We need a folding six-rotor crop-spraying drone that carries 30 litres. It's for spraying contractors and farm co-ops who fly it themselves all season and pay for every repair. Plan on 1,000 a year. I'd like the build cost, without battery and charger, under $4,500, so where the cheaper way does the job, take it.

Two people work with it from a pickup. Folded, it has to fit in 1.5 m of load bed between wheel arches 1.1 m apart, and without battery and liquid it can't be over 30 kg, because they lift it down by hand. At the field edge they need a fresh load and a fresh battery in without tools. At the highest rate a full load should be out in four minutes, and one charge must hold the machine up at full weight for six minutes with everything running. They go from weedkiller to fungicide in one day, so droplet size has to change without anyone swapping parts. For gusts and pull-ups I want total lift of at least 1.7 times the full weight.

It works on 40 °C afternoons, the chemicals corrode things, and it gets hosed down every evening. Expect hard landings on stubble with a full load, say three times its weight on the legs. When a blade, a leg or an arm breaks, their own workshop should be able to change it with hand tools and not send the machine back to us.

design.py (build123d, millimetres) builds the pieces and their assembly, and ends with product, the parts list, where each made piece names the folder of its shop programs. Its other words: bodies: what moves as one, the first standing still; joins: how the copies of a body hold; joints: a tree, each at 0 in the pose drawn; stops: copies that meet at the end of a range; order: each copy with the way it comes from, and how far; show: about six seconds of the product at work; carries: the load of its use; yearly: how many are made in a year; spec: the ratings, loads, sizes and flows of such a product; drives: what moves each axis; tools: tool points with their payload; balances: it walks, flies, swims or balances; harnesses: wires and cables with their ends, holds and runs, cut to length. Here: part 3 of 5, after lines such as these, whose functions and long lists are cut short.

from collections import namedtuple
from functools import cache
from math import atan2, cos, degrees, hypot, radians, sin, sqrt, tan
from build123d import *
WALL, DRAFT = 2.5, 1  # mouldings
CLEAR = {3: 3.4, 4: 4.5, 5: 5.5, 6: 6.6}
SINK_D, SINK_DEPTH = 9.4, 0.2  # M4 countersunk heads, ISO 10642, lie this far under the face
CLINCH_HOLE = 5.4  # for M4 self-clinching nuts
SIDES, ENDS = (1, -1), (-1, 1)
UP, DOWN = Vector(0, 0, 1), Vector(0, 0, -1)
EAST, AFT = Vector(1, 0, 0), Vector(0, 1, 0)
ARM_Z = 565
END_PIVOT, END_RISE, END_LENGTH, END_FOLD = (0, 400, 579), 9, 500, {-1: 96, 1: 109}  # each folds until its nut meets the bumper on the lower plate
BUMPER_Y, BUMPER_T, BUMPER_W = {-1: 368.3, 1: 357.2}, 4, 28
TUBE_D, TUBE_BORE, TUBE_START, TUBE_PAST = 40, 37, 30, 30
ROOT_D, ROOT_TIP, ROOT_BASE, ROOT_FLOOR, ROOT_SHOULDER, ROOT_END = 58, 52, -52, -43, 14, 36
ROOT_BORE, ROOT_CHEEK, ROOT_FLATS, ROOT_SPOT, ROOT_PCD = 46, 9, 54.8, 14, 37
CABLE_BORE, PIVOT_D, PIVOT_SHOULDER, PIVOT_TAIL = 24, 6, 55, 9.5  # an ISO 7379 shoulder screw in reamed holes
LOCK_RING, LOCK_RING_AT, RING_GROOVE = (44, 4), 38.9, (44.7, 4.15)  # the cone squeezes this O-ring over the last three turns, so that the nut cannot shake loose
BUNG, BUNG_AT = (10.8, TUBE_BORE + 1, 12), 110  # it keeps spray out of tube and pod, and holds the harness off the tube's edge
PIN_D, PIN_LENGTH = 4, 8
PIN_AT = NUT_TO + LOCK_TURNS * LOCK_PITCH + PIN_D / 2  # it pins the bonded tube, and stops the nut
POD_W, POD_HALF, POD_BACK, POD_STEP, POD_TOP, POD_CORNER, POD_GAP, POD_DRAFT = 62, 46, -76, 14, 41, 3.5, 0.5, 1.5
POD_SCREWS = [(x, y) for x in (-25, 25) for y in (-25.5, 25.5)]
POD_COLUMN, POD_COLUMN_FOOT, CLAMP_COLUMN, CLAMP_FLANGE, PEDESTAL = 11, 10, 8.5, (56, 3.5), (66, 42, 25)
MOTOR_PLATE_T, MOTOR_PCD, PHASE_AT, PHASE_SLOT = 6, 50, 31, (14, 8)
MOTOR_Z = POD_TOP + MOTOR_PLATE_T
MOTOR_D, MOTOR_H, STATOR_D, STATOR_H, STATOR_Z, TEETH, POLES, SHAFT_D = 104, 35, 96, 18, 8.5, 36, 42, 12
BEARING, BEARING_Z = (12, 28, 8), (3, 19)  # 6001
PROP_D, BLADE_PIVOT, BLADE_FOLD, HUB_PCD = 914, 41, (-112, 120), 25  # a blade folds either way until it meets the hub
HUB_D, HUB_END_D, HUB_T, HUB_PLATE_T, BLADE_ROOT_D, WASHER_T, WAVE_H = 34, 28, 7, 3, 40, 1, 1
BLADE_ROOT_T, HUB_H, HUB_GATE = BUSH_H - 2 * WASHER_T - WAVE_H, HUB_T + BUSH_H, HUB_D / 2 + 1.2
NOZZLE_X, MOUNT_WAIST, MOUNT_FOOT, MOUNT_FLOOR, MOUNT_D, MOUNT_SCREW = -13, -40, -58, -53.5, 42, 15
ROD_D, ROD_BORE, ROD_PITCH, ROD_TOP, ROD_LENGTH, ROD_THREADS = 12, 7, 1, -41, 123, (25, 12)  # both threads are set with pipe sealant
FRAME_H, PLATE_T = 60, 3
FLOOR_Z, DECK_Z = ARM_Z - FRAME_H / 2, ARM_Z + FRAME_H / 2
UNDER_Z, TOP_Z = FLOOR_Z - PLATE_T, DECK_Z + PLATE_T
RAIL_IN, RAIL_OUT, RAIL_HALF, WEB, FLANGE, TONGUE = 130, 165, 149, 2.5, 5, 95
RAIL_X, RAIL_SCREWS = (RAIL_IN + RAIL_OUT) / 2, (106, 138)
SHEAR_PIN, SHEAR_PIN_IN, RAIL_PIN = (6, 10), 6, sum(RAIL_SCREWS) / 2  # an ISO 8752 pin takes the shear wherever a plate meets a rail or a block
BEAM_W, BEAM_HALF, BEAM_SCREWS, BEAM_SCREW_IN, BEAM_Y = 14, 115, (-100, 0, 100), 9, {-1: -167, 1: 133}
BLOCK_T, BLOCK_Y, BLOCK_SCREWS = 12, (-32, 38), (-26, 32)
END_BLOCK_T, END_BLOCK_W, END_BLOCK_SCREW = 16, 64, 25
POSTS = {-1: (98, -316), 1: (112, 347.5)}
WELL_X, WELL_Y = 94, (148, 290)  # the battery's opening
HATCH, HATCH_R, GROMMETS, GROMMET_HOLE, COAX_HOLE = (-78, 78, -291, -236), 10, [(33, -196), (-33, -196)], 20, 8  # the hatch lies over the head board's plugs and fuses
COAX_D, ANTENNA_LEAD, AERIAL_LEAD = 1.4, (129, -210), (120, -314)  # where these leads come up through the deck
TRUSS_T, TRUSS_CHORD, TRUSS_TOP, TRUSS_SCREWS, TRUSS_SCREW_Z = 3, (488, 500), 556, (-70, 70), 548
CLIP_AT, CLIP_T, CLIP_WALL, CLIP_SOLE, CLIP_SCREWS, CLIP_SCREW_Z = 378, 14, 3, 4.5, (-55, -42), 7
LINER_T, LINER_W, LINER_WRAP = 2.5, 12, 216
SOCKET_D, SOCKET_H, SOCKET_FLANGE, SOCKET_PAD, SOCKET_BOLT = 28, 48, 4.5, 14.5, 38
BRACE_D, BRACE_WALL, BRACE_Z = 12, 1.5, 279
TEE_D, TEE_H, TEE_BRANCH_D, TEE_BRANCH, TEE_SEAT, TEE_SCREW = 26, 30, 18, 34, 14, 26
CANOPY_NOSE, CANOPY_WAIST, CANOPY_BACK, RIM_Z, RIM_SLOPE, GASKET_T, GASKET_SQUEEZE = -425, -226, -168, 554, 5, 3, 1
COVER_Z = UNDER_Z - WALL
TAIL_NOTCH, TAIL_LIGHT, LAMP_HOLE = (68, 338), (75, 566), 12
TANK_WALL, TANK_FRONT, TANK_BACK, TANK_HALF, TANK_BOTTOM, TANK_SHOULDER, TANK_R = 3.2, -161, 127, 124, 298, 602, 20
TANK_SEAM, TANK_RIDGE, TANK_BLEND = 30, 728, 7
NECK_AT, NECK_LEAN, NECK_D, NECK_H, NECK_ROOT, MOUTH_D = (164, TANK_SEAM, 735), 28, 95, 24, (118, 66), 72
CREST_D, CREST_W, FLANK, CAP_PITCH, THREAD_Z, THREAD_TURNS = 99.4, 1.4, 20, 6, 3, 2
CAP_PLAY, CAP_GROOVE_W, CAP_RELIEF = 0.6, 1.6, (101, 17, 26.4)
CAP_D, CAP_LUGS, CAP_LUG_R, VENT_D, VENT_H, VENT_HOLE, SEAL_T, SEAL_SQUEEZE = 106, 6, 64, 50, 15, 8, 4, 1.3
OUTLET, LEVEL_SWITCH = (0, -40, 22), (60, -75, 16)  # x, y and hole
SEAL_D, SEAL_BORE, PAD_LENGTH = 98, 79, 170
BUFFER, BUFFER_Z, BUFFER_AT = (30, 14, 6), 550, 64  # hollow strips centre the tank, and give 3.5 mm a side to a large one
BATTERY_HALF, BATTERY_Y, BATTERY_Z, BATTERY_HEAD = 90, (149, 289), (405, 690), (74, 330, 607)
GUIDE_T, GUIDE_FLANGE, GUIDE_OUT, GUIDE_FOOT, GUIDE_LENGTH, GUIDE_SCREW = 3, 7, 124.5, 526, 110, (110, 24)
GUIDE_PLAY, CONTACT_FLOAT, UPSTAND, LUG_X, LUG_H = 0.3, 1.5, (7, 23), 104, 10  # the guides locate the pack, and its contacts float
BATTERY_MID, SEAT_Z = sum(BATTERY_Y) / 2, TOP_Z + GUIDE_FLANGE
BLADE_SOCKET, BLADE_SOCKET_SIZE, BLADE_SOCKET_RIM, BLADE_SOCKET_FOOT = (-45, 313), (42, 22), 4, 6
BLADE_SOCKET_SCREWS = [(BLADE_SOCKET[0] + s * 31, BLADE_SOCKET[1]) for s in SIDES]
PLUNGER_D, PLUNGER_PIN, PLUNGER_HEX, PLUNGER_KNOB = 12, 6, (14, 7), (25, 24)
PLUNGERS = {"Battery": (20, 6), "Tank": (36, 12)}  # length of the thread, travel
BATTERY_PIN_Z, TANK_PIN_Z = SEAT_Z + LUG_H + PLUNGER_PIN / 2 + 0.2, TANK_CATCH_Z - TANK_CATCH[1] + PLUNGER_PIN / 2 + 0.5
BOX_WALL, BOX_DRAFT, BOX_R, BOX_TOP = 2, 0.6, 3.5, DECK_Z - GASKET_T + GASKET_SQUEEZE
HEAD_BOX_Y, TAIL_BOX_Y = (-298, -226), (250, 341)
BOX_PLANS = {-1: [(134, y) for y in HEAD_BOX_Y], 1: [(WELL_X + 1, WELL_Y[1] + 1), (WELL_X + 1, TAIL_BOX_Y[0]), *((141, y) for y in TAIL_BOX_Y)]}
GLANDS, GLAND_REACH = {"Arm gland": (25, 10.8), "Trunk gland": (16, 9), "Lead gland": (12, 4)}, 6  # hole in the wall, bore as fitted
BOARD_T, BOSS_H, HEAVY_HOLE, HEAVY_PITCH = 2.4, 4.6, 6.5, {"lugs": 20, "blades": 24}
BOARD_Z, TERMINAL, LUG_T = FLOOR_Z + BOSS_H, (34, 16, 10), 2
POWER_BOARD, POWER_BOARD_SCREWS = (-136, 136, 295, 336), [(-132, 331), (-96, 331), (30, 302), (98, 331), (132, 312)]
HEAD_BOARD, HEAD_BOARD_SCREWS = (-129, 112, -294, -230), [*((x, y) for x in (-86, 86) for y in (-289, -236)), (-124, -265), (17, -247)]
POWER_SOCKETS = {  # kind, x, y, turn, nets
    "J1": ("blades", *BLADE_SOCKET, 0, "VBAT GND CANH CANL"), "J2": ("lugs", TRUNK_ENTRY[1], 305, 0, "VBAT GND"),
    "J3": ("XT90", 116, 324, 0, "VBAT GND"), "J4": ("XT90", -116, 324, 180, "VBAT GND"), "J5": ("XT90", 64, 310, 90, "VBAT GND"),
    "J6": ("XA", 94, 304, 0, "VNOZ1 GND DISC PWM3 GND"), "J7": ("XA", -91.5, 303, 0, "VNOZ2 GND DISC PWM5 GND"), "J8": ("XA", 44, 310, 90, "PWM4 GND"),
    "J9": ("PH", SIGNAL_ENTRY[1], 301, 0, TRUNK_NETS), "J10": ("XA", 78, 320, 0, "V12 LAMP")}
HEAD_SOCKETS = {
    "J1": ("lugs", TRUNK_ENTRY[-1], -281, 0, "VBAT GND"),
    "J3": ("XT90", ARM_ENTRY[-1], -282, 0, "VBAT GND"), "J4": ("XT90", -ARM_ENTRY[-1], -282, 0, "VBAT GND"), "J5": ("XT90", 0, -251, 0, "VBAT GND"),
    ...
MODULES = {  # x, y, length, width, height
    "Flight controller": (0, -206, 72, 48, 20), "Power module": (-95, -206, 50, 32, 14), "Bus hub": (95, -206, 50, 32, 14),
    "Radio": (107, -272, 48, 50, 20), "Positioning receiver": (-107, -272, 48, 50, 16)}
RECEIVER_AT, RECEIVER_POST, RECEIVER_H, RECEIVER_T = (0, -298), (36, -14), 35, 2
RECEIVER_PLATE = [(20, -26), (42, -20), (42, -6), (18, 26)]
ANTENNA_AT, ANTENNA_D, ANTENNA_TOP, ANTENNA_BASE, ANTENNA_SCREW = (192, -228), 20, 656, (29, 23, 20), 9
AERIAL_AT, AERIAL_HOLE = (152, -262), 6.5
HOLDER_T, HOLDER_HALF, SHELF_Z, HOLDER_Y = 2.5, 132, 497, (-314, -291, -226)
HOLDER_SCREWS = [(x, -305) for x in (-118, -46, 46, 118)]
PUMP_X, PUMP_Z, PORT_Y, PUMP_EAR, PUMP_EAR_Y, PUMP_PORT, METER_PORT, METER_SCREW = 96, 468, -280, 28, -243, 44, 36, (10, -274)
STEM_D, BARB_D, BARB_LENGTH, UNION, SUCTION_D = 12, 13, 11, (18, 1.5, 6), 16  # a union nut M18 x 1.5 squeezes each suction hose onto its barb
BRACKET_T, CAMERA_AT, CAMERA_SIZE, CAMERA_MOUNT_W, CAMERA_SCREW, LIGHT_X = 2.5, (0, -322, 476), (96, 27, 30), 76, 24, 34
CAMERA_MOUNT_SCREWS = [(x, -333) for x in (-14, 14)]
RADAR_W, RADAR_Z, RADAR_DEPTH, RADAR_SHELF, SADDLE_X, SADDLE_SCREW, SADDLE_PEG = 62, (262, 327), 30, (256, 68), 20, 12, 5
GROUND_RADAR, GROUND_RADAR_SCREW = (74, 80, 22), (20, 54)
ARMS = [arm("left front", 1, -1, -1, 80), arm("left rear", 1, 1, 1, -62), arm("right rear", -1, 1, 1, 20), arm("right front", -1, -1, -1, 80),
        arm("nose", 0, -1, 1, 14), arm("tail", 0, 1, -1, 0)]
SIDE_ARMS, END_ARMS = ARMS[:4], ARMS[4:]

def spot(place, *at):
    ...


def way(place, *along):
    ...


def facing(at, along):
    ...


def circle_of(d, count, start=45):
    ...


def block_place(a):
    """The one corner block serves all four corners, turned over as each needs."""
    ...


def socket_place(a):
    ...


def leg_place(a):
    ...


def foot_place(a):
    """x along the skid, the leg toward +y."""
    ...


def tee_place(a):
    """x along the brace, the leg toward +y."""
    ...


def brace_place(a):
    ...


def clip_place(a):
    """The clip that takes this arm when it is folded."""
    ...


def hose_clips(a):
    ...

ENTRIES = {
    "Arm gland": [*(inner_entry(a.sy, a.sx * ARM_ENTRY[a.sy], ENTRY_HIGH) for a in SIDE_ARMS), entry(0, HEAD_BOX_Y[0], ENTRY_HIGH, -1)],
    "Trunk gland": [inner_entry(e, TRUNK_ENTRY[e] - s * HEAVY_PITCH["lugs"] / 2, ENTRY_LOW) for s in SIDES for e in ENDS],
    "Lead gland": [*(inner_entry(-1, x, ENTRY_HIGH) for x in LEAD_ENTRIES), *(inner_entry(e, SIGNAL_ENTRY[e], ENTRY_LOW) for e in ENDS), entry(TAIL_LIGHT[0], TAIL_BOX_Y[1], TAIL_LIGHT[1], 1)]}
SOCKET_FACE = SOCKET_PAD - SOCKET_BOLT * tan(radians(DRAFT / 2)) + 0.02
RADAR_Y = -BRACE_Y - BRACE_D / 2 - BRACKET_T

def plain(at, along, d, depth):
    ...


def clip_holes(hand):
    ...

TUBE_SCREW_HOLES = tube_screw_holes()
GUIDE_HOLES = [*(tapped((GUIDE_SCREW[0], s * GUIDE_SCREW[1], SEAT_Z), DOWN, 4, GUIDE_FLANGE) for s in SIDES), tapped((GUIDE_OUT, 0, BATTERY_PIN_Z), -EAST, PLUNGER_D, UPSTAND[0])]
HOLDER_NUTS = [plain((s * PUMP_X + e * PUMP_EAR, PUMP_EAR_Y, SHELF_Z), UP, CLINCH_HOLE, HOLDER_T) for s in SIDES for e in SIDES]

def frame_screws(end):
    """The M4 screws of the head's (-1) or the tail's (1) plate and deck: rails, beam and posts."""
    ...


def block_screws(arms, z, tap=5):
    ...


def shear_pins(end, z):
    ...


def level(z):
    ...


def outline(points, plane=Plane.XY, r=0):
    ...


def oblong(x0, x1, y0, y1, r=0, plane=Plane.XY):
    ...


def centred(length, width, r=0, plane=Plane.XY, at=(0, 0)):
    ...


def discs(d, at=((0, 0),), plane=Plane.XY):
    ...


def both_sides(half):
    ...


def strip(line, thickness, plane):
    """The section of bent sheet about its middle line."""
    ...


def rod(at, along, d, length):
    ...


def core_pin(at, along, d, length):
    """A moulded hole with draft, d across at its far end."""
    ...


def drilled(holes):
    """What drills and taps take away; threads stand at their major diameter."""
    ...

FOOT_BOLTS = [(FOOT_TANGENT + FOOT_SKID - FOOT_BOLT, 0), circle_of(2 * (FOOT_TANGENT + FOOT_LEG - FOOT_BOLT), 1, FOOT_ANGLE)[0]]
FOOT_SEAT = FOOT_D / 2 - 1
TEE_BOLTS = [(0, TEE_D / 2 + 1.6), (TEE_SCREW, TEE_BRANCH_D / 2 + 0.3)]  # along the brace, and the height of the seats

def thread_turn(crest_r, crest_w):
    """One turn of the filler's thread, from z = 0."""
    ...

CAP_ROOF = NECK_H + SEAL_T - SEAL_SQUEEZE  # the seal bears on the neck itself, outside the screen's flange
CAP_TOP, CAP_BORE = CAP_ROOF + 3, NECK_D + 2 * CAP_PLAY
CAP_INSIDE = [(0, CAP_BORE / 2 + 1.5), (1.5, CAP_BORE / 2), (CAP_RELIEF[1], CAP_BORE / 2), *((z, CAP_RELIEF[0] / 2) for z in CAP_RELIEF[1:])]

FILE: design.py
def cap_moulding():
    r, vent, top = CAP_D / 2, VENT_D / 2, CAP_TOP
    wing = [(r - 2, 8), (CAP_LUG_R - 0.2, top - 5), (CAP_LUG_R, top), (CAP_LUG_R - 0.1, top + 3), (CAP_LUG_R - 2, top + 5), (r, top + 5), (r - 12, top - 1), (r - 2, top - 1)]
    with BuildPart() as cap:
        for k in range(CAP_LUGS):  # grip wings
            for s in SIDES:
                extrude(oblong(vent + 5, CAP_LUG_R + 2, -2, 2, plane=level(top).rotated((0, 0, 360 * k / CAP_LUGS))), s * top, taper=DRAFT)
        revolve(outline(wing, Plane.XZ), Axis.Z, mode=Mode.INTERSECT)
        revolve(outline([(CAP_BORE / 2 - 0.2, 0), (r - 0.8, 0), (r, top), (vent, top), (vent - 1, top + VENT_H), (VENT_HOLE / 2, top + VENT_H), (VENT_HOLE / 2, CAP_ROOF + VENT_H),
                         (vent - 4, CAP_ROOF + VENT_H), (vent - 3, CAP_ROOF), (CAP_BORE / 2 - 0.5, CAP_ROOF)], Plane.XZ), Axis.Z)
    return cap.part


def make_tank_cap():
    """The seal lies captive in the relief behind the thread."""
    groove = thread_turn(CREST_D / 2 + CAP_PLAY, CAP_GROOVE_W)
    with BuildPart() as cap:
        add(cap_moulding())
        revolve(outline([(0, 0), *((r, z) for z, r in CAP_INSIDE), (0, CAP_RELIEF[2])], Plane.XZ), Axis.Z, mode=Mode.SUBTRACT)
        for k in range(-1, THREAD_TURNS + 1):
            add(Pos(Z=THREAD_Z + k * CAP_PITCH) * groove, mode=Mode.SUBTRACT)
    return cap.part


def seal_face():
    with BuildSketch() as face:
        Circle(SEAL_D / 2)
        Circle(SEAL_BORE / 2, mode=Mode.SUBTRACT)
    return face.sketch


def make_cap_seal():
    with BuildPart() as seal:
        extrude(seal_face(), SEAL_T)
    return seal.part


def make_vent_valve():
    r = VENT_HOLE / 2
    with BuildPart() as valve:
        revolve(outline([(2.5, 4), (r + 2, 4), (r + 2, 3), (r, 3), (r, 0), (r + 0.7, 0), (r - 0.6, -2.5), (2.7, -9), (2, -9), (2.5, -2.5)], Plane.XZ), Axis.Z)
    return valve.part


def make_filler_screen():
    r = MOUTH_D / 2
    with BuildPart() as screen:
        revolve(outline([(r + 2.5, 1), (r + 2.5, 0), (r - 0.5, 0), (r - 8, -55), (0, -55), (0, -54), (r - 9, -54), (r - 1.5, 1)], Plane.XZ), Axis.Z)
        extrude(discs(9, [(0, 0), *circle_of(22, 6), *circle_of(43, 12)], level(-56)), 3, mode=Mode.SUBTRACT)  # mesh windows
    return screen.part


def hose_tail(tip, out, length):
    """A barb, and behind it the thread for its union nut."""
    r, tooth = STEM_D / 2, BARB_LENGTH / 3
    with BuildPart() as tail:
        revolve(outline([(0, 0), (r - 0.5, 0), (BARB_D / 2, -tooth), (r, -tooth), (BARB_D / 2, -2 * tooth), (r, -2 * tooth), (r, -BARB_LENGTH),
                         (UNION[0] / 2, -BARB_LENGTH), (UNION[0] / 2, -length), (0, -length)], Plane.XZ), Axis.Z)
    return facing(tip, out) * tail.part


def make_union_nut():
    """Its mouth lies at the barb's tip."""
    d, _, depth = UNION
    with BuildPart() as nut:
        with BuildSketch():
            Circle(d / 2 + 2.5)
            add(discs(2, circle_of(d + 6, 12)), mode=Mode.SUBTRACT)
            Circle(SUCTION_D / 2 + 0.1, mode=Mode.SUBTRACT)
        extrude(amount=-BARB_LENGTH - depth)
        extrude(discs(d, plane=level(1 - BARB_LENGTH)), -depth - 1, mode=Mode.SUBTRACT)
    return nut.part


OUTLET_DROP, OUTLET_REACH = 13, 40


def make_outlet_filter():
    with BuildPart() as outlet:
        revolve(outline([(0, -24), (19, -24), (20, -23), (20, 0), (OUTLET[2] / 2 + 0.02, 0), (OUTLET[2] / 2 + 0.02, 5), (9, 45), (0, 45)], Plane.XZ), Axis.Z)
        add(hose_tail((0, -OUTLET_REACH, -OUTLET_DROP), -AFT, OUTLET_REACH))
        add(rod((0, 0, -19), UP, 15, 61), mode=Mode.SUBTRACT)
        add(rod((0, 0, -OUTLET_DROP), -AFT, 8, OUTLET_REACH), mode=Mode.SUBTRACT)
        add([rod((-15, 0, z), EAST, 8, 30) for z in (10, 22, 34)], mode=Mode.SUBTRACT)  # mesh windows
    return outlet.part


def make_level_switch():
    r = LEVEL_SWITCH[2] / 2 + 0.02
    with BuildPart() as switch:
        revolve(outline([(0, -9), (12, -9), (12, 0), (r, 0), (r, 6), (3, 8), (3, 16), (7.5, 16), (7.5, 34), (3, 34), (3, 48), (0, 48)], Plane.XZ), Axis.Z)
    return switch.part


def pad_section():
    return oblong(TANK_HALF + TANK_BLEND, RAIL_OUT - 3, DECK_Z, TANK_SHOULDER, plane=Plane.XZ)


def make_tank_pad():
    with BuildPart() as pad:
        extrude(pad_section(), PAD_LENGTH / 2, both=True)
    return pad.part


def make_tank_buffer():
    length, width, height = BUFFER
    with BuildPart() as buffer:
        with BuildSketch(Plane.YZ) as section:
            add(outline(both_sides([(width / 2, 0), (width / 2 - 3, height)])))
            fillet(section.vertices().group_by(Axis.Y)[-1], 4)
            offset(amount=-1.2, mode=Mode.SUBTRACT)
        extrude(amount=length / 2, both=True)
    return buffer.part


# ---------------------------------------------------------------- battery bay
CONTACTS, CONTACT_SIZE = [(-12, 0), (12, 0)], (3, 14, 20)


def make_battery():
    (y0, y1), (z0, z1), (head_half, head_y, head_z) = BATTERY_Y, BATTERY_Z, BATTERY_HEAD
    with BuildPart() as battery:
        extrude(oblong(-BATTERY_HALF, BATTERY_HALF, y0, y1, 12, level(z0)), z1 - z0)
        chamfer(battery.edges().group_by(Axis.Z)[0] + battery.edges().group_by(Axis.Z)[-1], 3)
        extrude(oblong(-head_half, head_half, y1 - 20, head_y, 8, level(head_z)), z1 - head_z - 10)
        extrude(centred(2 * LUG_X, 80, 4, level(SEAT_Z), (0, BATTERY_MID)), LUG_H)  # lugs that rest on the guides
        for s in SIDES:
            ramp = [(s * (LUG_X - 6.5), SEAT_Z), (s * LUG_X, SEAT_Z), (s * LUG_X, SEAT_Z + LUG_H - 1)]  # it pushes the plunger back as the pack drops in
            extrude(outline(ramp, Plane.XZ.offset(-BATTERY_MID)), PLUNGER_PIN, both=True, mode=Mode.SUBTRACT)
            y = BATTERY_MID + s * (GUIDE_LENGTH / 2 + GUIDE_PLAY)  # ribs run past both ends of the guides
            extrude(outline([(y, SEAT_Z), (y, z0 + 30), (y + s * 2, z0 + 10), (y + s * 3, z0 + 10), (y + s * 3, SEAT_Z)], Plane.YZ), BATTERY_HALF + GUIDE_T, both=True)
        extrude(outline(both_sides([(62, z1 - 5), (52, z1 + 34)]), Plane.XZ.offset(-BATTERY_MID), 4), 10, both=True)  # handle
        extrude(outline(both_sides([(49, z1), (43, z1 + 24)]), Plane.XZ.offset(-BATTERY_MID)), 10, both=True, mode=Mode.SUBTRACT)
        with Locations(*[(x, y1, z0 + 62) for x in range(-60, 61, 20)]):
            Box(8, 4, 90, mode=Mode.SUBTRACT)  # cooling flutes
        for x, y in CONTACTS:
            extrude(centred(CONTACT_SIZE[0] + 2 * CONTACT_FLOAT, CONTACT_SIZE[1] + 2 * CONTACT_FLOAT, plane=level(head_z), at=(BLADE_SOCKET[0] + x, BLADE_SOCKET[1] + y)), CONTACT_SIZE[2], mode=Mode.SUBTRACT)
    return battery.part


def make_battery_socket():
    """Its foot is screwed through the board to the lower plate, and its rim seals under the deck."""
    (length, width), foot = BLADE_SOCKET_SIZE, BOARD_Z + BOARD_T
    screws = [(x - BLADE_SOCKET[0], 0) for x, _ in BLADE_SOCKET_SCREWS]
    with BuildPart() as socket:
        extrude(centred(length, width, 3), SEAT_Z - foot)
        for at in CONTACTS:
            extrude(centred(*CONTACT_SIZE[:2], plane=level(SEAT_Z - foot), at=at), CONTACT_SIZE[2])
        chamfer(socket.edges().group_by(Axis.Z)[-1], 1)
        extrude(centred(length + 2 * BLADE_SOCKET_RIM, width + 2 * BLADE_SOCKET_RIM, 5, level(BOX_TOP - foot)), -3)
        extrude(centred(2 * screws[0][0] + 10, width, 5), BLADE_SOCKET_FOOT)
        extrude(discs(CLEAR[3], screws), BLADE_SOCKET_FOOT, mode=Mode.SUBTRACT)
    return socket.part


def guide_section():
    x, wall, top = BATTERY_HALF + GUIDE_PLAY, GUIDE_OUT - UPSTAND[0], SEAT_Z + UPSTAND[1]
    return outline([(x, GUIDE_FOOT), (x + GUIDE_T, GUIDE_FOOT), (x + GUIDE_T, TOP_Z), (GUIDE_OUT, TOP_Z), (GUIDE_OUT, top), (wall, top), (wall, SEAT_Z), (x + 2, SEAT_Z), (x, SEAT_Z - 3)], Plane.XZ, 0.4)


def make_battery_guide():
    with BuildPart() as guide:
        extrude(guide_section(), GUIDE_LENGTH / 2, both=True)
        add(drilled(GUIDE_HOLES), mode=Mode.SUBTRACT)
    return guide.part


# ---------------------------------------------------------------- sealed boxes
def box_plan(end, inset, z):
    with BuildSketch(level(z)) as plan:
        add(outline(both_sides(BOX_PLANS[end]), r=BOX_R))
        if inset:
            offset(amount=-inset)
    return plan.sketch


def box_body(end, inset=0):
    with BuildPart() as body:
        depth = BOX_TOP - FLOOR_Z - inset
        loft([box_plan(end, inset + drop * tan(radians(BOX_DRAFT)), BOX_TOP - drop) for drop in (0, depth)], ruled=True)
    return body.part


def block_face(z):
    """Where the tail's end block begins."""
    middle = spot(END_ARMS[1].frame, ROOT_BASE - END_BLOCK_T, 0, 0)
    return middle.Y - (z - middle.Z) * tan(radians(END_RISE))


def block_notch():
    """The tail's end block stands in the box's rear wall, in a bead of sealant."""
    with BuildPart() as notch:
        extrude(oblong(-END_BLOCK_W / 2, END_BLOCK_W / 2, block_face(FLOOR_Z + BOX_WALL), TAIL_BOX_Y[1] + 5, plane=level(FLOOR_Z)), FRAME_H, taper=-BOX_DRAFT)
    return notch.part


def box_moulding(end):
    screws = POWER_BOARD_SCREWS + BLADE_SOCKET_SCREWS if end > 0 else HEAD_BOARD_SCREWS
    with BuildPart() as box:
        add(box_body(end))
        add(box_body(end, BOX_WALL), mode=Mode.SUBTRACT)
        extrude(discs(7, screws, level(FLOOR_Z)), BOSS_H, taper=DRAFT)
        add([core_pin((x, y, FLOOR_Z), UP, CLEAR[3], BOSS_H) for x, y in screws], mode=Mode.SUBTRACT)
        if end > 0:
            add(block_notch(), mode=Mode.SUBTRACT)
    return box.part


def gland_holes(end):
    return [plain(spot(p, UP), way(p, DOWN), GLANDS[name][0], BOX_WALL + 1.2) for name, places in ENTRIES.items() for p in places if p.position.Y * end > 0]


def sealed_box(end):
    with BuildPart() as box:
        add(box_moulding(end))
        add(drilled(gland_holes(end)), mode=Mode.SUBTRACT)
    return box.part


def make_head_box():
    return sealed_box(-1)


def make_tail_box():
    return sealed_box(1)


def box_gasket_face(end):
    (x, y), (length, width) = BLADE_SOCKET, BLADE_SOCKET_SIZE
    with BuildSketch() as face:
        add(box_plan(end, -1, 0))
        add(box_plan(end, BOX_WALL + 1, 0), mode=Mode.SUBTRACT)
        if end > 0:  # it goes round the battery socket too, and ends on the end block
            add(oblong(x - length / 2 - BLADE_SOCKET_RIM, x + length / 2 + BLADE_SOCKET_RIM, WELL_Y[1] + 1, y + width / 2 + BLADE_SOCKET_RIM, 2))
            add(centred(length, width, 3, at=BLADE_SOCKET), mode=Mode.SUBTRACT)
            add(centred(END_BLOCK_W, 12, at=(0, TAIL_BOX_Y[1])), mode=Mode.SUBTRACT)
    return face.sketch


def box_gasket(end):
    with BuildPart() as gasket:
        extrude(box_gasket_face(end), GASKET_T)
    return gasket.part


def make_head_gasket():
    return box_gasket(-1)


def make_tail_gasket():
    return box_gasket(1)


def gland(name):
    r, bore = (d / 2 for d in GLANDS[name])
    with BuildPart() as seal:
        revolve(outline([(bore, GLAND_REACH), (bore + 2, GLAND_REACH), (r + 1.7, 2), (r + 1.7, 0), (r, 0), (r, -BOX_WALL), (r + 1, -BOX_WALL), (r - 1, -GLAND_REACH), (bore, -GLAND_REACH)], Plane.XZ), Axis.Z)
    return seal.part


def make_arm_gland():
    return gland("Arm gland")


def make_trunk_gland():
    return gland("Trunk gland")


def make_lead_gland():
    return gland("Lead gland")


def make_cable_bung():
    r, bore = CABLE_BORE / 2, GLANDS["Arm gland"][1] / 2
    with BuildPart() as bung:
        revolve(outline([(bore + 4, 1.5), (r + 1.5, 1.5), (r + 1.5, 0), (r + 1, 0), (r + 1, 3 - END_BLOCK_T), (r - 1, 1 - END_BLOCK_T), (bore, 1 - END_BLOCK_T), (bore, -5)], Plane.XZ), Axis.Z)
    return bung.part


# ---------------------------------------------------------------- boards and avionics
def bare_board(edges, screws, sockets):
    with BuildPart() as board:
        extrude(oblong(*edges), BOARD_T)
        extrude(discs(3.2, screws), BOARD_T, mode=Mode.SUBTRACT)
        heavy = [(x + u, y + v) for kind, x, y, turn, _ in sockets.values() if kind in HEAVY_PITCH for u, v in circle_of(HEAVY_PITCH[kind], 2, turn)]
        extrude(discs(HEAVY_HOLE, heavy), BOARD_T, mode=Mode.SUBTRACT)
    return board.part


def make_power_board():
    return bare_board(POWER_BOARD, POWER_BOARD_SCREWS + BLADE_SOCKET_SCREWS, POWER_SOCKETS)


def make_head_board():
    return bare_board(HEAD_BOARD, HEAD_BOARD_SCREWS, HEAD_SOCKETS)


STUDS = [(-s * HEAVY_PITCH["lugs"] / 2, 0) for s in SIDES]  # plus, minus


def make_trunk_terminal():
    length, width, height = TERMINAL
    with BuildPart() as terminal:
        extrude(centred(length, width, 1), height)
        extrude(centred(2, width), height + 10)  # barrier between the lugs
        extrude(discs(6, STUDS, level(height)), 0.5 - height, mode=Mode.SUBTRACT)
    return terminal.part


PORT_Z = 8
SUPPLY_PORTS = ("in", "out", "power")  # JST PH, 100 V and 2 A; the others are JST GH, 50 V and 1 A
PORTS = {  # the side that they face, the place along it, pins
    "Flight controller": {"pwm": ((0, -1), 0, 12), "power": ((-1, 0), 8, 4), "can": ((1, 0), 8, 4), "radio": ((0, -1), 28, 4), "rtk": ((0, -1), -28, 4), "gnss": ((0, -1), -17, 4)},
    "Power module": {"in": ((1, 0), -7, 6), "out": ((1, 0), 8, 4)},
    "Bus hub": {"board": ((-1, 0), -7, 4), "fc": ((-1, 0), 8, 4)},
    "Radio": {"fc": ((-1, 0), 17, 4), "video": ((-1, 0), 2, 6)},
    "Positioning receiver": {"fc": ((1, 0), 17, 4)}}


def port_place(name, port):
    (dx, dy), along, _ = PORTS[name][port]
    length, width = MODULES[name][2:4]
    return Plane((dx * length / 2 or along, dy * width / 2 or along, PORT_Z), x_dir=(dy, -dx, 0), z_dir=(dx, dy, 0))


def module(name):
    length, width, height = MODULES[name][2:]
    with BuildPart() as case:
        extrude(centred(length, width, 3), height)
        chamfer(case.edges().group_by(Axis.Z)[-1], 1.2)
        for port, (_, _, pins) in PORTS[name].items():
            wide, high, deep = (2 * pins + 2.2, 4.9, 4.7) if port in SUPPLY_PORTS else (1.25 * pins + 1.6, 4.6, 3.2)
            extrude(centred(wide, high, plane=port_place(name, port)), -deep, mode=Mode.SUBTRACT)
    return case.part


def make_flight_controller():
    return module("Flight controller")


def make_power_module():
    return module("Power module")


def make_bus_hub():
    return module("Bus hub")


def make_positioning_receiver():
    return module("Positioning receiver")


def make_radio():
    with BuildPart() as radio:
        add(module("Radio"))
        with BuildSketch(level(MODULES["Radio"][4])):  # fan grille
            Circle(15)
            Circle(6, mode=Mode.SUBTRACT)
            with PolarLocations(10, 7):
                Rectangle(14, 2, rotation=30, mode=Mode.SUBTRACT)
        extrude(amount=-5, mode=Mode.SUBTRACT)
    return radio.part


def receiver_plate_face():
    with BuildSketch() as face:
        add(outline(both_sides(RECEIVER_PLATE), r=5))
        add(discs(CLEAR[3], both_sides([RECEIVER_POST])), mode=Mode.SUBTRACT)
    return face.sketch


def make_receiver_plate():
    with BuildPart() as plate:
        extrude(receiver_plate_face(), RECEIVER_T)
    return plate.part


def make_satellite_receiver():
    with BuildPart() as puck:
        extrude(discs(50), 15)
        fillet(puck.edges().sort_by(Axis.Z)[-1], 5)
    return puck.part


def make_antenna_base():
    foot, top, height = ANTENNA_BASE
    with BuildPart() as base:
        revolve(outline([(0, 0), (foot / 2, 0), (foot / 2 - 0.3, 11), (top / 2, height), (0, height)], Plane.XZ), Axis.Z)
        with BuildPart(mode=Mode.SUBTRACT):
            revolve(outline([(0, 0), (foot / 2 - WALL, 0), (foot / 2 - WALL - 0.3, 10.5), (top / 2 - 2, height - WALL), (0, height - WALL)], Plane.XZ), Axis.Z)
            for s in SIDES:
                extrude(centred(10, 5.6, 2.6, at=(s * (ANTENNA_SCREW + 2.2), 0)), height, taper=-DRAFT, mode=Mode.SUBTRACT)
        add([core_pin(at, UP, 2.05, height - WALL) for at in both_sides([(ANTENNA_SCREW, 0)])], mode=Mode.SUBTRACT)
        Hole(4)
    return base.part


def make_positioning_antenna():
    height = ANTENNA_TOP - TOP_Z - ANTENNA_BASE[2]
    with BuildPart() as antenna:
        extrude(discs(ANTENNA_D), height)
        fillet(antenna.edges().sort_by(Axis.Z)[-1], 2)
        extrude(discs(7.9), -WALL)
    return antenna.part


def make_radio_aerial():
    r = AERIAL_HOLE / 2
    with BuildPart() as aerial:
        revolve(outline([(0, 6), (r - 0.5, 6), (r + 0.7, WALL), (r, WALL), (r, 0), (7, 0), (7, -6), (5, -9), (4, -38), (2.5, -40), (0, -40)], Plane.XZ), Axis.Z)
    return aerial.part


def make_tail_light():
    with BuildPart() as lamp:
        extrude(discs(22), 8)
        fillet(lamp.edges().sort_by(Axis.Z)[-1], 5)
        extrude(discs(LAMP_HOLE), -WALL)
        extrude(discs(LAMP_HOLE + 1.4, plane=level(-WALL)), WALL - 4, taper=35)  # barb
    return lamp.part


def make_grommet():
    bore, r, lip = 7.5, GROMMET_HOLE / 2, GROMMET_HOLE / 2 + 1.2
    with BuildPart() as grommet:
        with BuildSketch(Plane.XZ) as section:
            add(outline([(bore, 2), (lip, 2), (lip, 0), (r, 0), (r, -PLATE_T), (lip, -PLATE_T), (lip, -PLATE_T - 2), (bore, -PLATE_T - 2)]))
            fillet(section.vertices().group_by(Axis.X)[-1], 0.8)
            fillet(section.vertices().group_by(Axis.X)[0], 0.4)
        revolve(axis=Axis.Z)
    return grommet.part


def make_coax_grommet():
    bore, r = COAX_D / 2, COAX_HOLE / 2
    with BuildPart() as grommet:
        revolve(outline([(bore, 1), (r + 1.2, 1), (r + 1.2, 0), (r, 0), (r, -PLATE_T), (r + 0.5, -PLATE_T), (r - 1, -PLATE_T - 2), (2, -PLATE_T - 2), (bore, -PLATE_T)], Plane.XZ), Axis.Z)
    return grommet.part

def make_hatch_trim():
    x0, x1, y0, y1 = HATCH
    edge = lambda out, z: oblong(x0 - out, x1 + out, y0 - out, y1 + out, HATCH_R + out, level(z))
    with BuildPart() as trim:
        extrude(edge(0, 0), PLATE_T)
        for z in (-1, PLATE_T):
            extrude(edge(1.2, z), 1)
        extrude(edge(-1, -1), PLATE_T + 2, mode=Mode.SUBTRACT)
    return trim.part


# ---------------------------------------------------------------- pumps, camera and radars
HOLDER_LINE = [(HOLDER_Y[0], COVER_Z - HOLDER_T / 2), (HOLDER_Y[1], COVER_Z - HOLDER_T / 2), (HOLDER_Y[1], SHELF_Z + HOLDER_T / 2), (HOLDER_Y[2], SHELF_Z + HOLDER_T / 2)]
HOLDER_HOLES = [*(plain((x, y, COVER_Z - HOLDER_T), UP, CLEAR[4], HOLDER_T) for x, y in HOLDER_SCREWS), *(plain((x, y, SHELF_Z + HOLDER_T), DOWN, CLEAR[3], HOLDER_T) for x, y in both_sides([METER_SCREW]))]
CAMERA_LINE = [(-340, COVER_Z - BRACKET_T / 2), (CAMERA_AT[1] + BRACKET_T / 2, COVER_Z - BRACKET_T / 2), (CAMERA_AT[1] + BRACKET_T / 2, CAMERA_AT[2] - 10)]
CAMERA_HOLES = [*(plain((x, y, COVER_Z - BRACKET_T), UP, CLEAR[3], BRACKET_T) for x, y in CAMERA_MOUNT_SCREWS),
                *(plain((s * CAMERA_SCREW, CAMERA_AT[1] + BRACKET_T, CAMERA_AT[2]), -AFT, CLEAR[3], BRACKET_T) for s in SIDES)]
RADAR_LINE = [(RADAR_Y + BRACKET_T / 2, RADAR_Z[1] - 20), (RADAR_Y + BRACKET_T / 2, RADAR_SHELF[0]), (RADAR_Y - RADAR_SHELF[1], RADAR_SHELF[0])]
RADAR_HOLES = [*(plain((s * SADDLE_X, RADAR_Y + BRACKET_T, BRACE_Z + e * SADDLE_SCREW), -AFT, CLEAR[3], BRACKET_T) for s in SIDES for e in SIDES),
               *(plain((s * GROUND_RADAR_SCREW[0], RADAR_Y - GROUND_RADAR_SCREW[1], RADAR_SHELF[0] + BRACKET_T / 2), DOWN, CLEAR[3], BRACKET_T) for s in SIDES)]


def bracket(line, thickness, width, holes):
    with BuildPart() as piece:
        extrude(strip(line, thickness, Plane.YZ), width / 2, both=True)
        add(drilled(holes), mode=Mode.SUBTRACT)
    return piece.part


def make_pump_holder():
    return bracket(HOLDER_LINE, HOLDER_T, 2 * HOLDER_HALF, HOLDER_HOLES + HOLDER_NUTS)


def make_camera_mount():
    return bracket(CAMERA_LINE, BRACKET_T, CAMERA_MOUNT_W, CAMERA_HOLES)


def make_radar_bracket():
    return bracket(RADAR_LINE, BRACKET_T, RADAR_W, RADAR_HOLES)


SADDLE_EAR = (-BRACE_D / 2, -BRACE_D / 2 + 4)


def saddle_groove():
    r = BRACE_D / 2
    with BuildSketch() as groove:
        Circle(r)
        add(outline(both_sides([(r, 0), (r + 0.3, -r - 5)])))
    return groove.sketch


def make_radar_saddle():
    r = BRACE_D / 2
    with BuildPart() as saddle:
        with BuildSketch(Plane.XZ):
            Circle(r + 3)
            add(outline(both_sides([(r + 3, 0), (r + 3.2, SADDLE_EAR[1]), (SADDLE_SCREW + 6, SADDLE_EAR[1]), (SADDLE_SCREW + 6, -r - 4)])))
            add(saddle_groove(), mode=Mode.SUBTRACT)
        extrude(amount=8, both=True)
        extrude(centred(2 * SADDLE_SCREW + 10, 14, 3, level(SADDLE_EAR[0])), 20, taper=DRAFT, mode=Mode.INTERSECT)
        extrude(discs(SADDLE_PEG - 0.15, plane=level(r + 0.5)), -2.5, taper=DRAFT)
        extrude(discs(CLEAR[3], both_sides([(SADDLE_SCREW, 0)])), -r, mode=Mode.SUBTRACT)
    return saddle.part


PUMP_MOTOR = (14, 74)  # behind the ports


def make_pump_body():
    """About the ports' axis: the motor toward +y. Its valve plate is turned so that it draws from the middle of the aircraft."""
    ear_y, top = PUMP_EAR_Y - PORT_Y, SHELF_Z - PUMP_Z
    with BuildPart() as pump:
        extrude(centred(52, 2 * top - 4, 9, Plane.XZ.offset(-PUMP_MOTOR[0])), 28)  # valve head
        extrude(centred(34, 16, 7, Plane.XZ.offset(14), (0, 10)), 3)
        extrude(discs(13, both_sides([(9, -10)]), Plane.XZ.offset(14)), 3)
        extrude(discs(5.5, both_sides([(19.5, 21), (19.5, -21)]), Plane.XZ.offset(14)), 2)  # cover screws
        add(rod((0, PUMP_MOTOR[0], 0), AFT, 44, PUMP_MOTOR[1] - PUMP_MOTOR[0]))
        extrude(centred(24, 14, at=(0, ear_y)), top)
        extrude(centred(2 * PUMP_EAR + 12, 14, 5, level(top), (0, ear_y)), -5)
        add([hose_tail(EAST * (s * PUMP_PORT), EAST * s, PUMP_PORT - 20) for s in SIDES])
        add(rod((-PUMP_PORT, 0, 0), EAST, 8, 2 * PUMP_PORT), mode=Mode.SUBTRACT)
        add(rod((0, -8, 0), AFT, 34, 16), mode=Mode.SUBTRACT)  # chamber in front of the diaphragm
        revolve(outline([(0, 10), (17, 10), (17, 24), (3.03, 24), (3.03, 30), (13, 30), (13, 64), (3.03, 64), (3.03, 71), (0, 71)]), Axis.Y, mode=Mode.SUBTRACT)
        add(rod((0, 17, 0), DOWN, 2, top), mode=Mode.SUBTRACT)  # weep hole
        extrude(discs(CLEAR[4], both_sides([(PUMP_EAR, ear_y)])), top, mode=Mode.SUBTRACT)
    return pump.part


def make_pump_rotor():
    with BuildPart() as rotor:
        revolve(outline([(0, 17), (3, 17), (3, 30.1), (12.5, 30.1), (12.5, 63.9), (3, 63.9), (3, 70), (0, 70)]), Axis.Y)
        add(rod((0, 15, 0), way(Rot(X=6), AFT), 30, 4))  # wobble plate
    return rotor.part


METER_TAILS = [(out, METER_PORT) for out in (EAST, -EAST, AFT)]


def make_flow_meter():
    top = SHELF_Z - PUMP_Z
    with BuildPart() as meter:
        extrude(oblong(-18, 18, -14, 18, 4, level(-11)), top + 11)
        add([hose_tail(out * reach, out, reach - 16) for out, reach in METER_TAILS])
        add(rod((-METER_PORT, 0, 0), EAST, 7.8, 2 * METER_PORT), mode=Mode.SUBTRACT)
        add(rod((0, 0, 0), AFT, 7.5, METER_PORT), mode=Mode.SUBTRACT)
        extrude(discs(3, both_sides([(METER_SCREW[0], METER_SCREW[1] - PORT_Y)]), level(top)), -8, mode=Mode.SUBTRACT)
    return meter.part


HOSE_TEE = (PUMP_X + PUMP_PORT, 18, 3.5)  # where the pump's stem ends, the branches' reach, the side branch's place


def make_hose_tee():
    (_, reach, side), r, mouth, bore = HOSE_TEE, UNION[0] / 2, -BARB_LENGTH - UNION[2], BARB_D / 2 + 0.05
    with BuildPart() as tee:
        revolve(outline([(mouth, r), (mouth, r + 2.5), (-8, r + 2.5), (-6, 9), (8, 9), (10, 7), (reach, 7), (reach, 3), (0, 3), (0, bore), (1 - BARB_LENGTH, bore), (1 - BARB_LENGTH, r)]), Axis.X)
        add(rod((side, 7, 0), AFT, 11, reach - 7))
        add(rod((side, 0, 0), AFT, 5, reach), mode=Mode.SUBTRACT)
    return tee.part


def make_camera():
    length, depth, height = CAMERA_SIZE
    with BuildPart() as camera:
        extrude(centred(length, height, 11, Plane.XZ), depth - 3)
        front = Plane.XZ.offset(depth - 3)
        extrude(discs(25, [(x, 0) for x in (-LIGHT_X, 0, LIGHT_X)], front), 3)
        extrude(discs(20, [(x, 0) for x in (-LIGHT_X, 0, LIGHT_X)], front), 3, mode=Mode.SUBTRACT)
        extrude(discs(3, both_sides([(CAMERA_SCREW, 0)]), Plane.XZ), 8, mode=Mode.SUBTRACT)
    return camera.part


def make_camera_glass():
    with BuildPart() as glass:
        extrude(discs(20, plane=Plane.XZ), 4)
        fillet(glass.edges().sort_by(Axis.Y)[0], 1.5)
    return glass.part


def make_forward_radar():
    with BuildPart() as radar:
        extrude(outline([(0, RADAR_Z[0]), (0, RADAR_Z[1]), (14 - RADAR_DEPTH, RADAR_Z[1]), (-RADAR_DEPTH - 8, RADAR_Z[0])], Plane.YZ), RADAR_W / 2, both=True)
        fillet(radar.edges(), 2.5)
        for s in SIDES:  # a window in each cheek
            extrude(outline([(-4, RADAR_Z[0] + 24), (-4, RADAR_Z[1] - 12), (-14, RADAR_Z[1] - 12), (-24, RADAR_Z[0] + 24)], Plane.YZ.offset(s * RADAR_W / 2), 2), -s * 3, mode=Mode.SUBTRACT)
        add([rod((h.at.X, 0, h.at.Z), -AFT, 3, 8) for h in RADAR_HOLES[:4]], mode=Mode.SUBTRACT)
    return radar.part


def make_ground_radar():
    width, length, height = GROUND_RADAR
    with BuildPart() as radar:
        extrude(oblong(-width / 2, width / 2, -RADAR_SHELF[1], length - RADAR_SHELF[1], 12), -height)
        chamfer(radar.edges().group_by(Axis.Z)[0], 10)
        extrude(discs(3, both_sides([(GROUND_RADAR_SCREW[0], -GROUND_RADAR_SCREW[1])])), -8, mode=Mode.SUBTRACT)
    return radar.part


# ---------------------------------------------------------------- standard parts
HEADS = {  # diameter, height, key
    "ISO4762": {3: (5.5, 3, 2.5), 4: (7, 4, 3), 5: (8.5, 5, 4), 6: (10, 6, 5)}, "ISO7380": {3: (5.7, 1.65, 2), 4: (7.6, 2.2, 2.5), 5: (9.5, 2.75, 3), 6: (10.5, 3.3, 4)}, "TAPPING": {2.9: (5.5, 2.4, 2), 3.5: (6.6, 2.9, 2.5)}}
NUTS = {"ISO10511 M3": (3, 5.5, 2.4, 4), "ISO10511 M4": (4, 7, 3.2, 5), "ISO7040 M5": (5, 8, 4.7, 6.2), "ISO4035 M12x1": (12, 18, 6, 6)}


@cache
def make_screw(name):
    kind, size = name.split()
    d, length = (float(v) for v in size.lstrip("M").split("x"))
    head, height, key = HEADS[kind][d]
    crown = {"ISO4762": [(head / 2, 0.9 * height), (0.45 * head, height)], "ISO7380": [(head / 2, 0.15 * height), (0.45 * head, 0.45 * height), (0.36 * head, 0.77 * height), (0.24 * head, height)],
             "TAPPING": [(head / 2, 0.58 * height), (0.34 * head, height)]}[kind]
    tip = [(0.1 * d, -length), (d / 2, 0.8 * d - length)] if kind == "TAPPING" else [(0.38 * d, -length), (d / 2, 0.12 * d - length)]
    with BuildPart() as screw:
        revolve(outline([(0, -length), *tip, (d / 2, 0), (head / 2, 0), *crown, (0, height)], Plane.XZ), Axis.Z)
        with BuildSketch(level(height)):
            RegularPolygon(key / 2, 6, major_radius=False)
        extrude(amount=-0.55 * height, mode=Mode.SUBTRACT)
    return screw.part


def hexagon(d, flats, height, collar=0):
    with BuildPart() as nut:
        with BuildSketch():
            RegularPolygon(flats / 2, 6, major_radius=False)
        extrude(amount=height)
        if collar > height:
            extrude(discs(0.93 * flats, plane=level(height)), collar - height, taper=15)
        Hole(d / 2)
    return nut.part


def make_nut(name):
    return hexagon(*NUTS[name])


def make_frame_post():
    return hexagon(4, 7, FRAME_H)


def make_receiver_post():
    return hexagon(3, 5.5, RECEIVER_H)


def make_motor_screw():  # ISO 10642 M4 x 10
    with BuildPart() as screw:
        revolve(outline([(0, 0), (4.48, 0), (2, -2.48), (2, -9.6), (1.6, -10), (0, -10)], Plane.XZ), Axis.Z)
        with BuildSketch():
            RegularPolygon(1.25, 6, major_radius=False)
        extrude(amount=-1.8, mode=Mode.SUBTRACT)
    return screw.part


def make_shear_pin():  # ISO 8752
    d, length = SHEAR_PIN
    r = d / 2 + 0.02
    with BuildPart() as pin:
        revolve(outline([(r - 1.2, 0), (r - 0.3, 0), (r, 1.2), (r, length - 1.2), (r - 0.3, length), (r - 1.2, length)], Plane.XZ), Axis.Z)
        extrude(oblong(0, d, -0.35, 0.35), length, mode=Mode.SUBTRACT)
    return pin.part


def plunger_body(name):
    with BuildPart() as body:
        extrude(discs(PLUNGER_D), -PLUNGERS[name][0])
        chamfer(body.edges().group_by(Axis.Z)[0], 0.9)
        with BuildSketch():
            RegularPolygon(PLUNGER_HEX[0] / 2, 6, major_radius=False)
        extrude(amount=PLUNGER_HEX[1])
        Hole(PLUNGER_PIN / 2 + 0.03)
    return body.part


def plunger(name):
    tip, pin, low, (d, height) = -sum(PLUNGERS[name]), PLUNGER_PIN / 2, PLUNGER_HEX[1], PLUNGER_KNOB
    with BuildPart() as piece:
        with BuildSketch(Plane.XZ) as section:
            add(outline([(0, tip), (pin - 0.5, tip), (pin, tip + 0.5), (pin, low), (0.3 * d, low), (0.3 * d, low + 0.4 * height), (d / 2, low + 0.6 * height), (d / 2, low + height), (0, low + height)]))
            fillet(section.vertices().group_by(Axis.X)[-1], 4)
        revolve(axis=Axis.Z)
    return piece.part


def make_battery_plunger_body():
    return plunger_body("Battery")


def make_battery_plunger():
    return plunger("Battery")


def make_tank_plunger_body():
    return plunger_body("Tank")


def make_tank_plunger():
    return plunger("Tank")


def make_lock_ring():
    with BuildPart() as o_ring:
        Torus(sum(LOCK_RING) / 2, LOCK_RING[1] / 2)
    return o_ring.part


def make_pivot_screw():  # ISO 7379
    d, length, tail = PIVOT_D - 0.03, PIVOT_SHOULDER, PIVOT_TAIL
    with BuildPart() as screw:
        revolve(outline([(0, -tail), (2, -tail), (2.5, 0.5 - tail), (2.5, 0), (d / 2, 0), (d / 2, length), (5, length), (5, length + 4), (4.5, length + 4.5), (0, length + 4.5)], Plane.XZ), Axis.Z)
        with BuildSketch(level(length + 4.5)):
            RegularPolygon(1.5, 6, major_radius=False)
        extrude(amount=-2.5, mode=Mode.SUBTRACT)
    return screw.part


def make_clinch_nut():
    with BuildPart() as nut:
        extrude(discs(7.9), 2)
        extrude(discs(CLINCH_HOLE), -0.9)
        Hole(2)
    return nut.part


def make_arm_pin():
    with BuildPart() as pin:
        extrude(discs(PIN_D + 0.04), PIN_LENGTH)
        chamfer(pin.edges().filter_by(GeomType.CIRCLE), 0.4)
    return pin.part


# ---------------------------------------------------------------- where each copy stands
def each(places, *steps):
    return [place * step for place in places for step in steps]


def from_above(points, z):
    return [Pos(x, y, z) for x, y in points]


def from_below(points, z):
    return [Pos(x, y, z) * Rot(X=180) for x, y in points]


def through(place, along, half, at=(0, 0, 0)):
    """The seat of a through bolt's head, or with a negative half that of its nut."""
    return place * facing(Vector(at) + along * half, along * half)


HINGES, PODS = [a.hinge for a in ARMS], [a.pod for a in ARMS]
MOTORS = each(PODS, Pos(Z=MOTOR_Z))
BELLS = [m * Rot(Z=a.blades) for m, a in zip(MOTORS, ARMS)]
HUBS = each(BELLS, Pos(Z=MOTOR_H))
BLADE_SEATS = [Rot(Z=turn) * Pos(BLADE_PIVOT, 0, HUB_T + WAVE_H + WASHER_T + BLADE_ROOT_T / 2) for turn in (0, 180)]
MOUNTS = each(PODS, Pos(X=NOZZLE_X))
DROPS = MOUNTS[:4]
SOCKETS, FEET, TEES = ([place(a) for a in SIDE_ARMS] for place in (socket_place, foot_place, tee_place))
HALF_TURNS = [Rot(), Rot(Z=180)]
PUMPS = [Pos(s * PUMP_X, PORT_Y, PUMP_Z) for s in SIDES]
METER, SUMP = Pos(0, PORT_Y, PUMP_Z), Pos(*OUTLET[:2], TANK_BOTTOM)
HOSE_TAILS = {"Flow meter": [facing(out * reach, out) for out, reach in METER_TAILS], "Pump body": [facing(EAST * (-s * PUMP_PORT), EAST * -s) for s in SIDES],
              "Outlet filter": [facing((0, -OUTLET_REACH, -OUTLET_DROP), -AFT)]}
GUIDES = [Pos(Y=BATTERY_MID) * turn for turn in HALF_TURNS]
LATCHES = each(GUIDES, facing((GUIDE_OUT, 0, BATTERY_PIN_Z), EAST))
CATCHES = each(HALF_TURNS, facing((RAIL_OUT, 0, TANK_PIN_Z), EAST))
TERMINALS = [Pos(*socket[1:3], BOARD_Z + BOARD_T) for socket in (HEAD_SOCKETS["J1"], POWER_SOCKETS["J2"])]
PIN_UP = [AFT * (1 if way(h, AFT).Z > -0.1 else -1) for h in HINGES]

PLACES = {
    **{name: [Pos()] for name in ("Canopy", "Head cover", "Tail cover", "Tank", "Battery", "Pump holder", "Camera mount", "Radar bracket", "Head box", "Tail box")},
    "Head plate": [Pos(Z=UNDER_Z)], "Tail plate": [Pos(Z=UNDER_Z)], "Head deck": [Pos(Z=DECK_Z)], "Tail deck": [Pos(Z=DECK_Z)],
    "Rail": each(HALF_TURNS, Pos(RAIL_X, 0, ARM_Z)),
    "Cross beam": [Pos(0, BEAM_Y[e], ARM_Z) * Rot(Z=90 - 90 * e) for e in ENDS],
    "Corner block": [block_place(a) for a in SIDE_ARMS],
    "End block": [block_place(a) for a in END_ARMS],
    "Frame post": [p for e in ENDS for p in from_above(both_sides([POSTS[e]]), FLOOR_Z)],
    "Plate screw": [p for e in ENDS for p in from_below(frame_screws(e), UNDER_Z)],
    "Deck screw": [p for e in ENDS for p in from_above(frame_screws(e), TOP_Z)],
    "Block screw": from_above(block_screws(ARMS, DECK_Z), TOP_Z) + from_below(block_screws(END_ARMS, FLOOR_Z), UNDER_Z),
    "Shear pin": [*(p for e in ENDS for p in from_below(shear_pins(e, FLOOR_Z), FLOOR_Z + SHEAR_PIN_IN)), *(p for e in ENDS for p in from_above(shear_pins(e, DECK_Z), DECK_Z - SHEAR_PIN_IN))],
    "Arm bumper": [Pos(0, e * BUMPER_Y[e], UNDER_Z) * Rot(Z=90 - 90 * e) for e in ENDS],
    "Side truss": HALF_TURNS,
    "Truss screw": each(HALF_TURNS, *(facing((RAIL_OUT + TRUSS_T, y, TRUSS_SCREW_Z), EAST) for y in TRUSS_SCREWS)),
    "Grommet": from_above(GROMMETS, FLOOR_Z),
    "Left arm clip": [clip_place(a) for a in ARMS[:2]],
    "Right arm clip": [clip_place(a) for a in ARMS[2:4]],
    "Clip screw": [clip_place(a) * facing(h.at - h.along * PLATE_T, -h.along) for a in SIDE_ARMS for h in clip_holes(-a.sx)],
    "Clip nut": [clip_place(a) * facing(h.at + h.along * CLIP_SOLE, h.along) for a in SIDE_ARMS for h in clip_holes(-a.sx)],
    "Clip liner": [clip_place(a) * Pos(Z=CLIP_T / 2) * Rot(Z=90 - 90 * a.sx - LINER_WRAP / 2) for a in SIDE_ARMS],
    # landing gear
    "Leg socket": SOCKETS,
    "Socket screw": from_below(block_screws(SIDE_ARMS, FLOOR_Z), UNDER_Z - SOCKET_FLANGE),
    "Leg bolt": [through(p, EAST, SOCKET_FACE + TRUSS_T * (way(p, EAST).X * p.position.X < 0), (0, 0, -SOCKET_BOLT)) for p in SOCKETS],
    "Leg nut": [through(p, EAST, -SOCKET_FACE - TRUSS_T * (way(p, EAST).X * p.position.X > 0), (0, 0, -SOCKET_BOLT)) for p in SOCKETS],
    "Leg A": [leg_place(a) for a in SIDE_ARMS[::2]],
    "Leg B": [leg_place(a) for a in SIDE_ARMS[1::2]],
    "Skid": [Plane((p.position.X, 0, p.position.Z), x_dir=AFT.cross(way(p, UP)), z_dir=way(p, UP)).location for p in FEET[::2]],
    "Foot shell A": FEET, "Foot shell B": FEET,
    "Foot bolt": each(FEET, *from_above(FOOT_BOLTS, FOOT_SEAT)),
    "Foot nut": each(FEET, *from_below(FOOT_BOLTS, -FOOT_SEAT)),
    "Brace": [brace_place(a) for a in ARMS[:2]],
    "Tee shell A": TEES, "Tee shell B": TEES,
    "Tee bolt": [through(p, UP, TEE_BOLTS[0][1]) for p in TEES],
    "Brace bolt": [through(p, UP, TEE_BOLTS[1][1], (TEE_SCREW, 0, 0)) for p in TEES],
    "Tee nut": [through(p, UP, -seat, (x, 0, 0)) for x, seat in TEE_BOLTS for p in TEES],
    # folding joints and arms
    "Hinge root": HINGES, "Arm fitting": HINGES, "Lock nut": HINGES,
    "Root screw": [a.hinge * facing((ROOT_BASE - BLOCK_T, y, z), -EAST) for a in SIDE_ARMS for y, z in circle_of(ROOT_PCD, 4)],
    "End root screw": [a.hinge * facing((ROOT_BASE - END_BLOCK_T, y, z), -EAST) for a in END_ARMS for y, z in circle_of(ROOT_PCD, 4)],
    "Lock ring": each(HINGES, facing((LOCK_RING_AT, 0, 0), EAST)),
    "Pivot screw": [through(h, up, ROOT_FLATS / 2) * Pos(Z=-PIVOT_SHOULDER) for h, up in zip(HINGES, PIN_UP)],
    "Pivot nut": [through(h, up, ROOT_FLATS / 2 - PIVOT_SHOULDER) for h, up in zip(HINGES, PIN_UP)],
    "Arm pin": each(HINGES, Pos(PIN_AT, 0, TUBE_BORE / 2)),
    "Tube bung": each(HINGES, facing((BUNG_AT - BUNG[2] / 2, 0, 0), EAST)),
    "Side tube": [a.frame for a in SIDE_ARMS],
    "End tube": [a.frame for a in END_ARMS],
    "Hose clip": [a.frame * Pos(X=x) * Rot(Y=90) for a in ARMS for x in hose_clips(a)],
    # pods and motors
    "Pod housing": PODS, "Pod clamp": PODS, "Speed controller": PODS,
    "Motor plate": each(PODS, Pos(Z=POD_TOP)),
    "Light dome": each(PODS, Rot(Y=90)),
    "Pod screw": each(PODS, *from_below(POD_SCREWS, -CLAMP_COLUMN)),
    "Motor screw": each(PODS, *from_below(circle_of(MOTOR_PCD, 4), POD_TOP + SINK_DEPTH)),
    "Tube screw": each(PODS, *(facing(h.at, -h.along) for h in TUBE_SCREW_HOLES)),
    "Motor base": MOTORS, "Motor stator": MOTORS, "Motor winding": MOTORS, "Motor bell": BELLS, "Motor flux ring": BELLS, "Motor magnets": BELLS,
    "Bearing outer": each(MOTORS, *(Pos(Z=z) for z in BEARING_Z)),
    "Bearing inner": each(MOTORS, *(Pos(Z=z) for z in BEARING_Z)),
    # propellers
    "Hub": HUBS,
    "Hub plate": each(HUBS, Pos(Z=HUB_H)),
    "Hub screw": each(HUBS, *from_above(circle_of(HUB_PCD, 4), HUB_H + HUB_PLATE_T)),
    "Blade CCW": each([h for h, a in zip(HUBS, ARMS) if a.spin > 0], *BLADE_SEATS),
    "Blade CW": each([h for h, a in zip(HUBS, ARMS) if a.spin < 0], *BLADE_SEATS),
    "Blade washer": each(each(HUBS, *BLADE_SEATS), Pos(Z=-BLADE_ROOT_T / 2 - WASHER_T), Pos(Z=BLADE_ROOT_T / 2)),
    **{name: each(HUBS, *from_above(both_sides([(BLADE_PIVOT, 0)]), z)) for name, z in (("Blade bush", HUB_T), ("Blade spring", HUB_T), ("Blade screw", HUB_H + HUB_PLATE_T))},
    # spray system
    "Nozzle mount": MOUNTS,
    "Mount screw": each(MOUNTS, *from_below([(0, s * MOUNT_SCREW) for s in SIDES], -PEDESTAL[2] - 5)),
    "Drop rod": each(DROPS, Pos(Z=ROD_TOP)),
    "Rod nut": each(DROPS, Pos(Z=MOUNT_FOOT) * Rot(X=180)),
    "Hose elbow": each(DROPS, Pos(Z=MOUNT_FLOOR)),
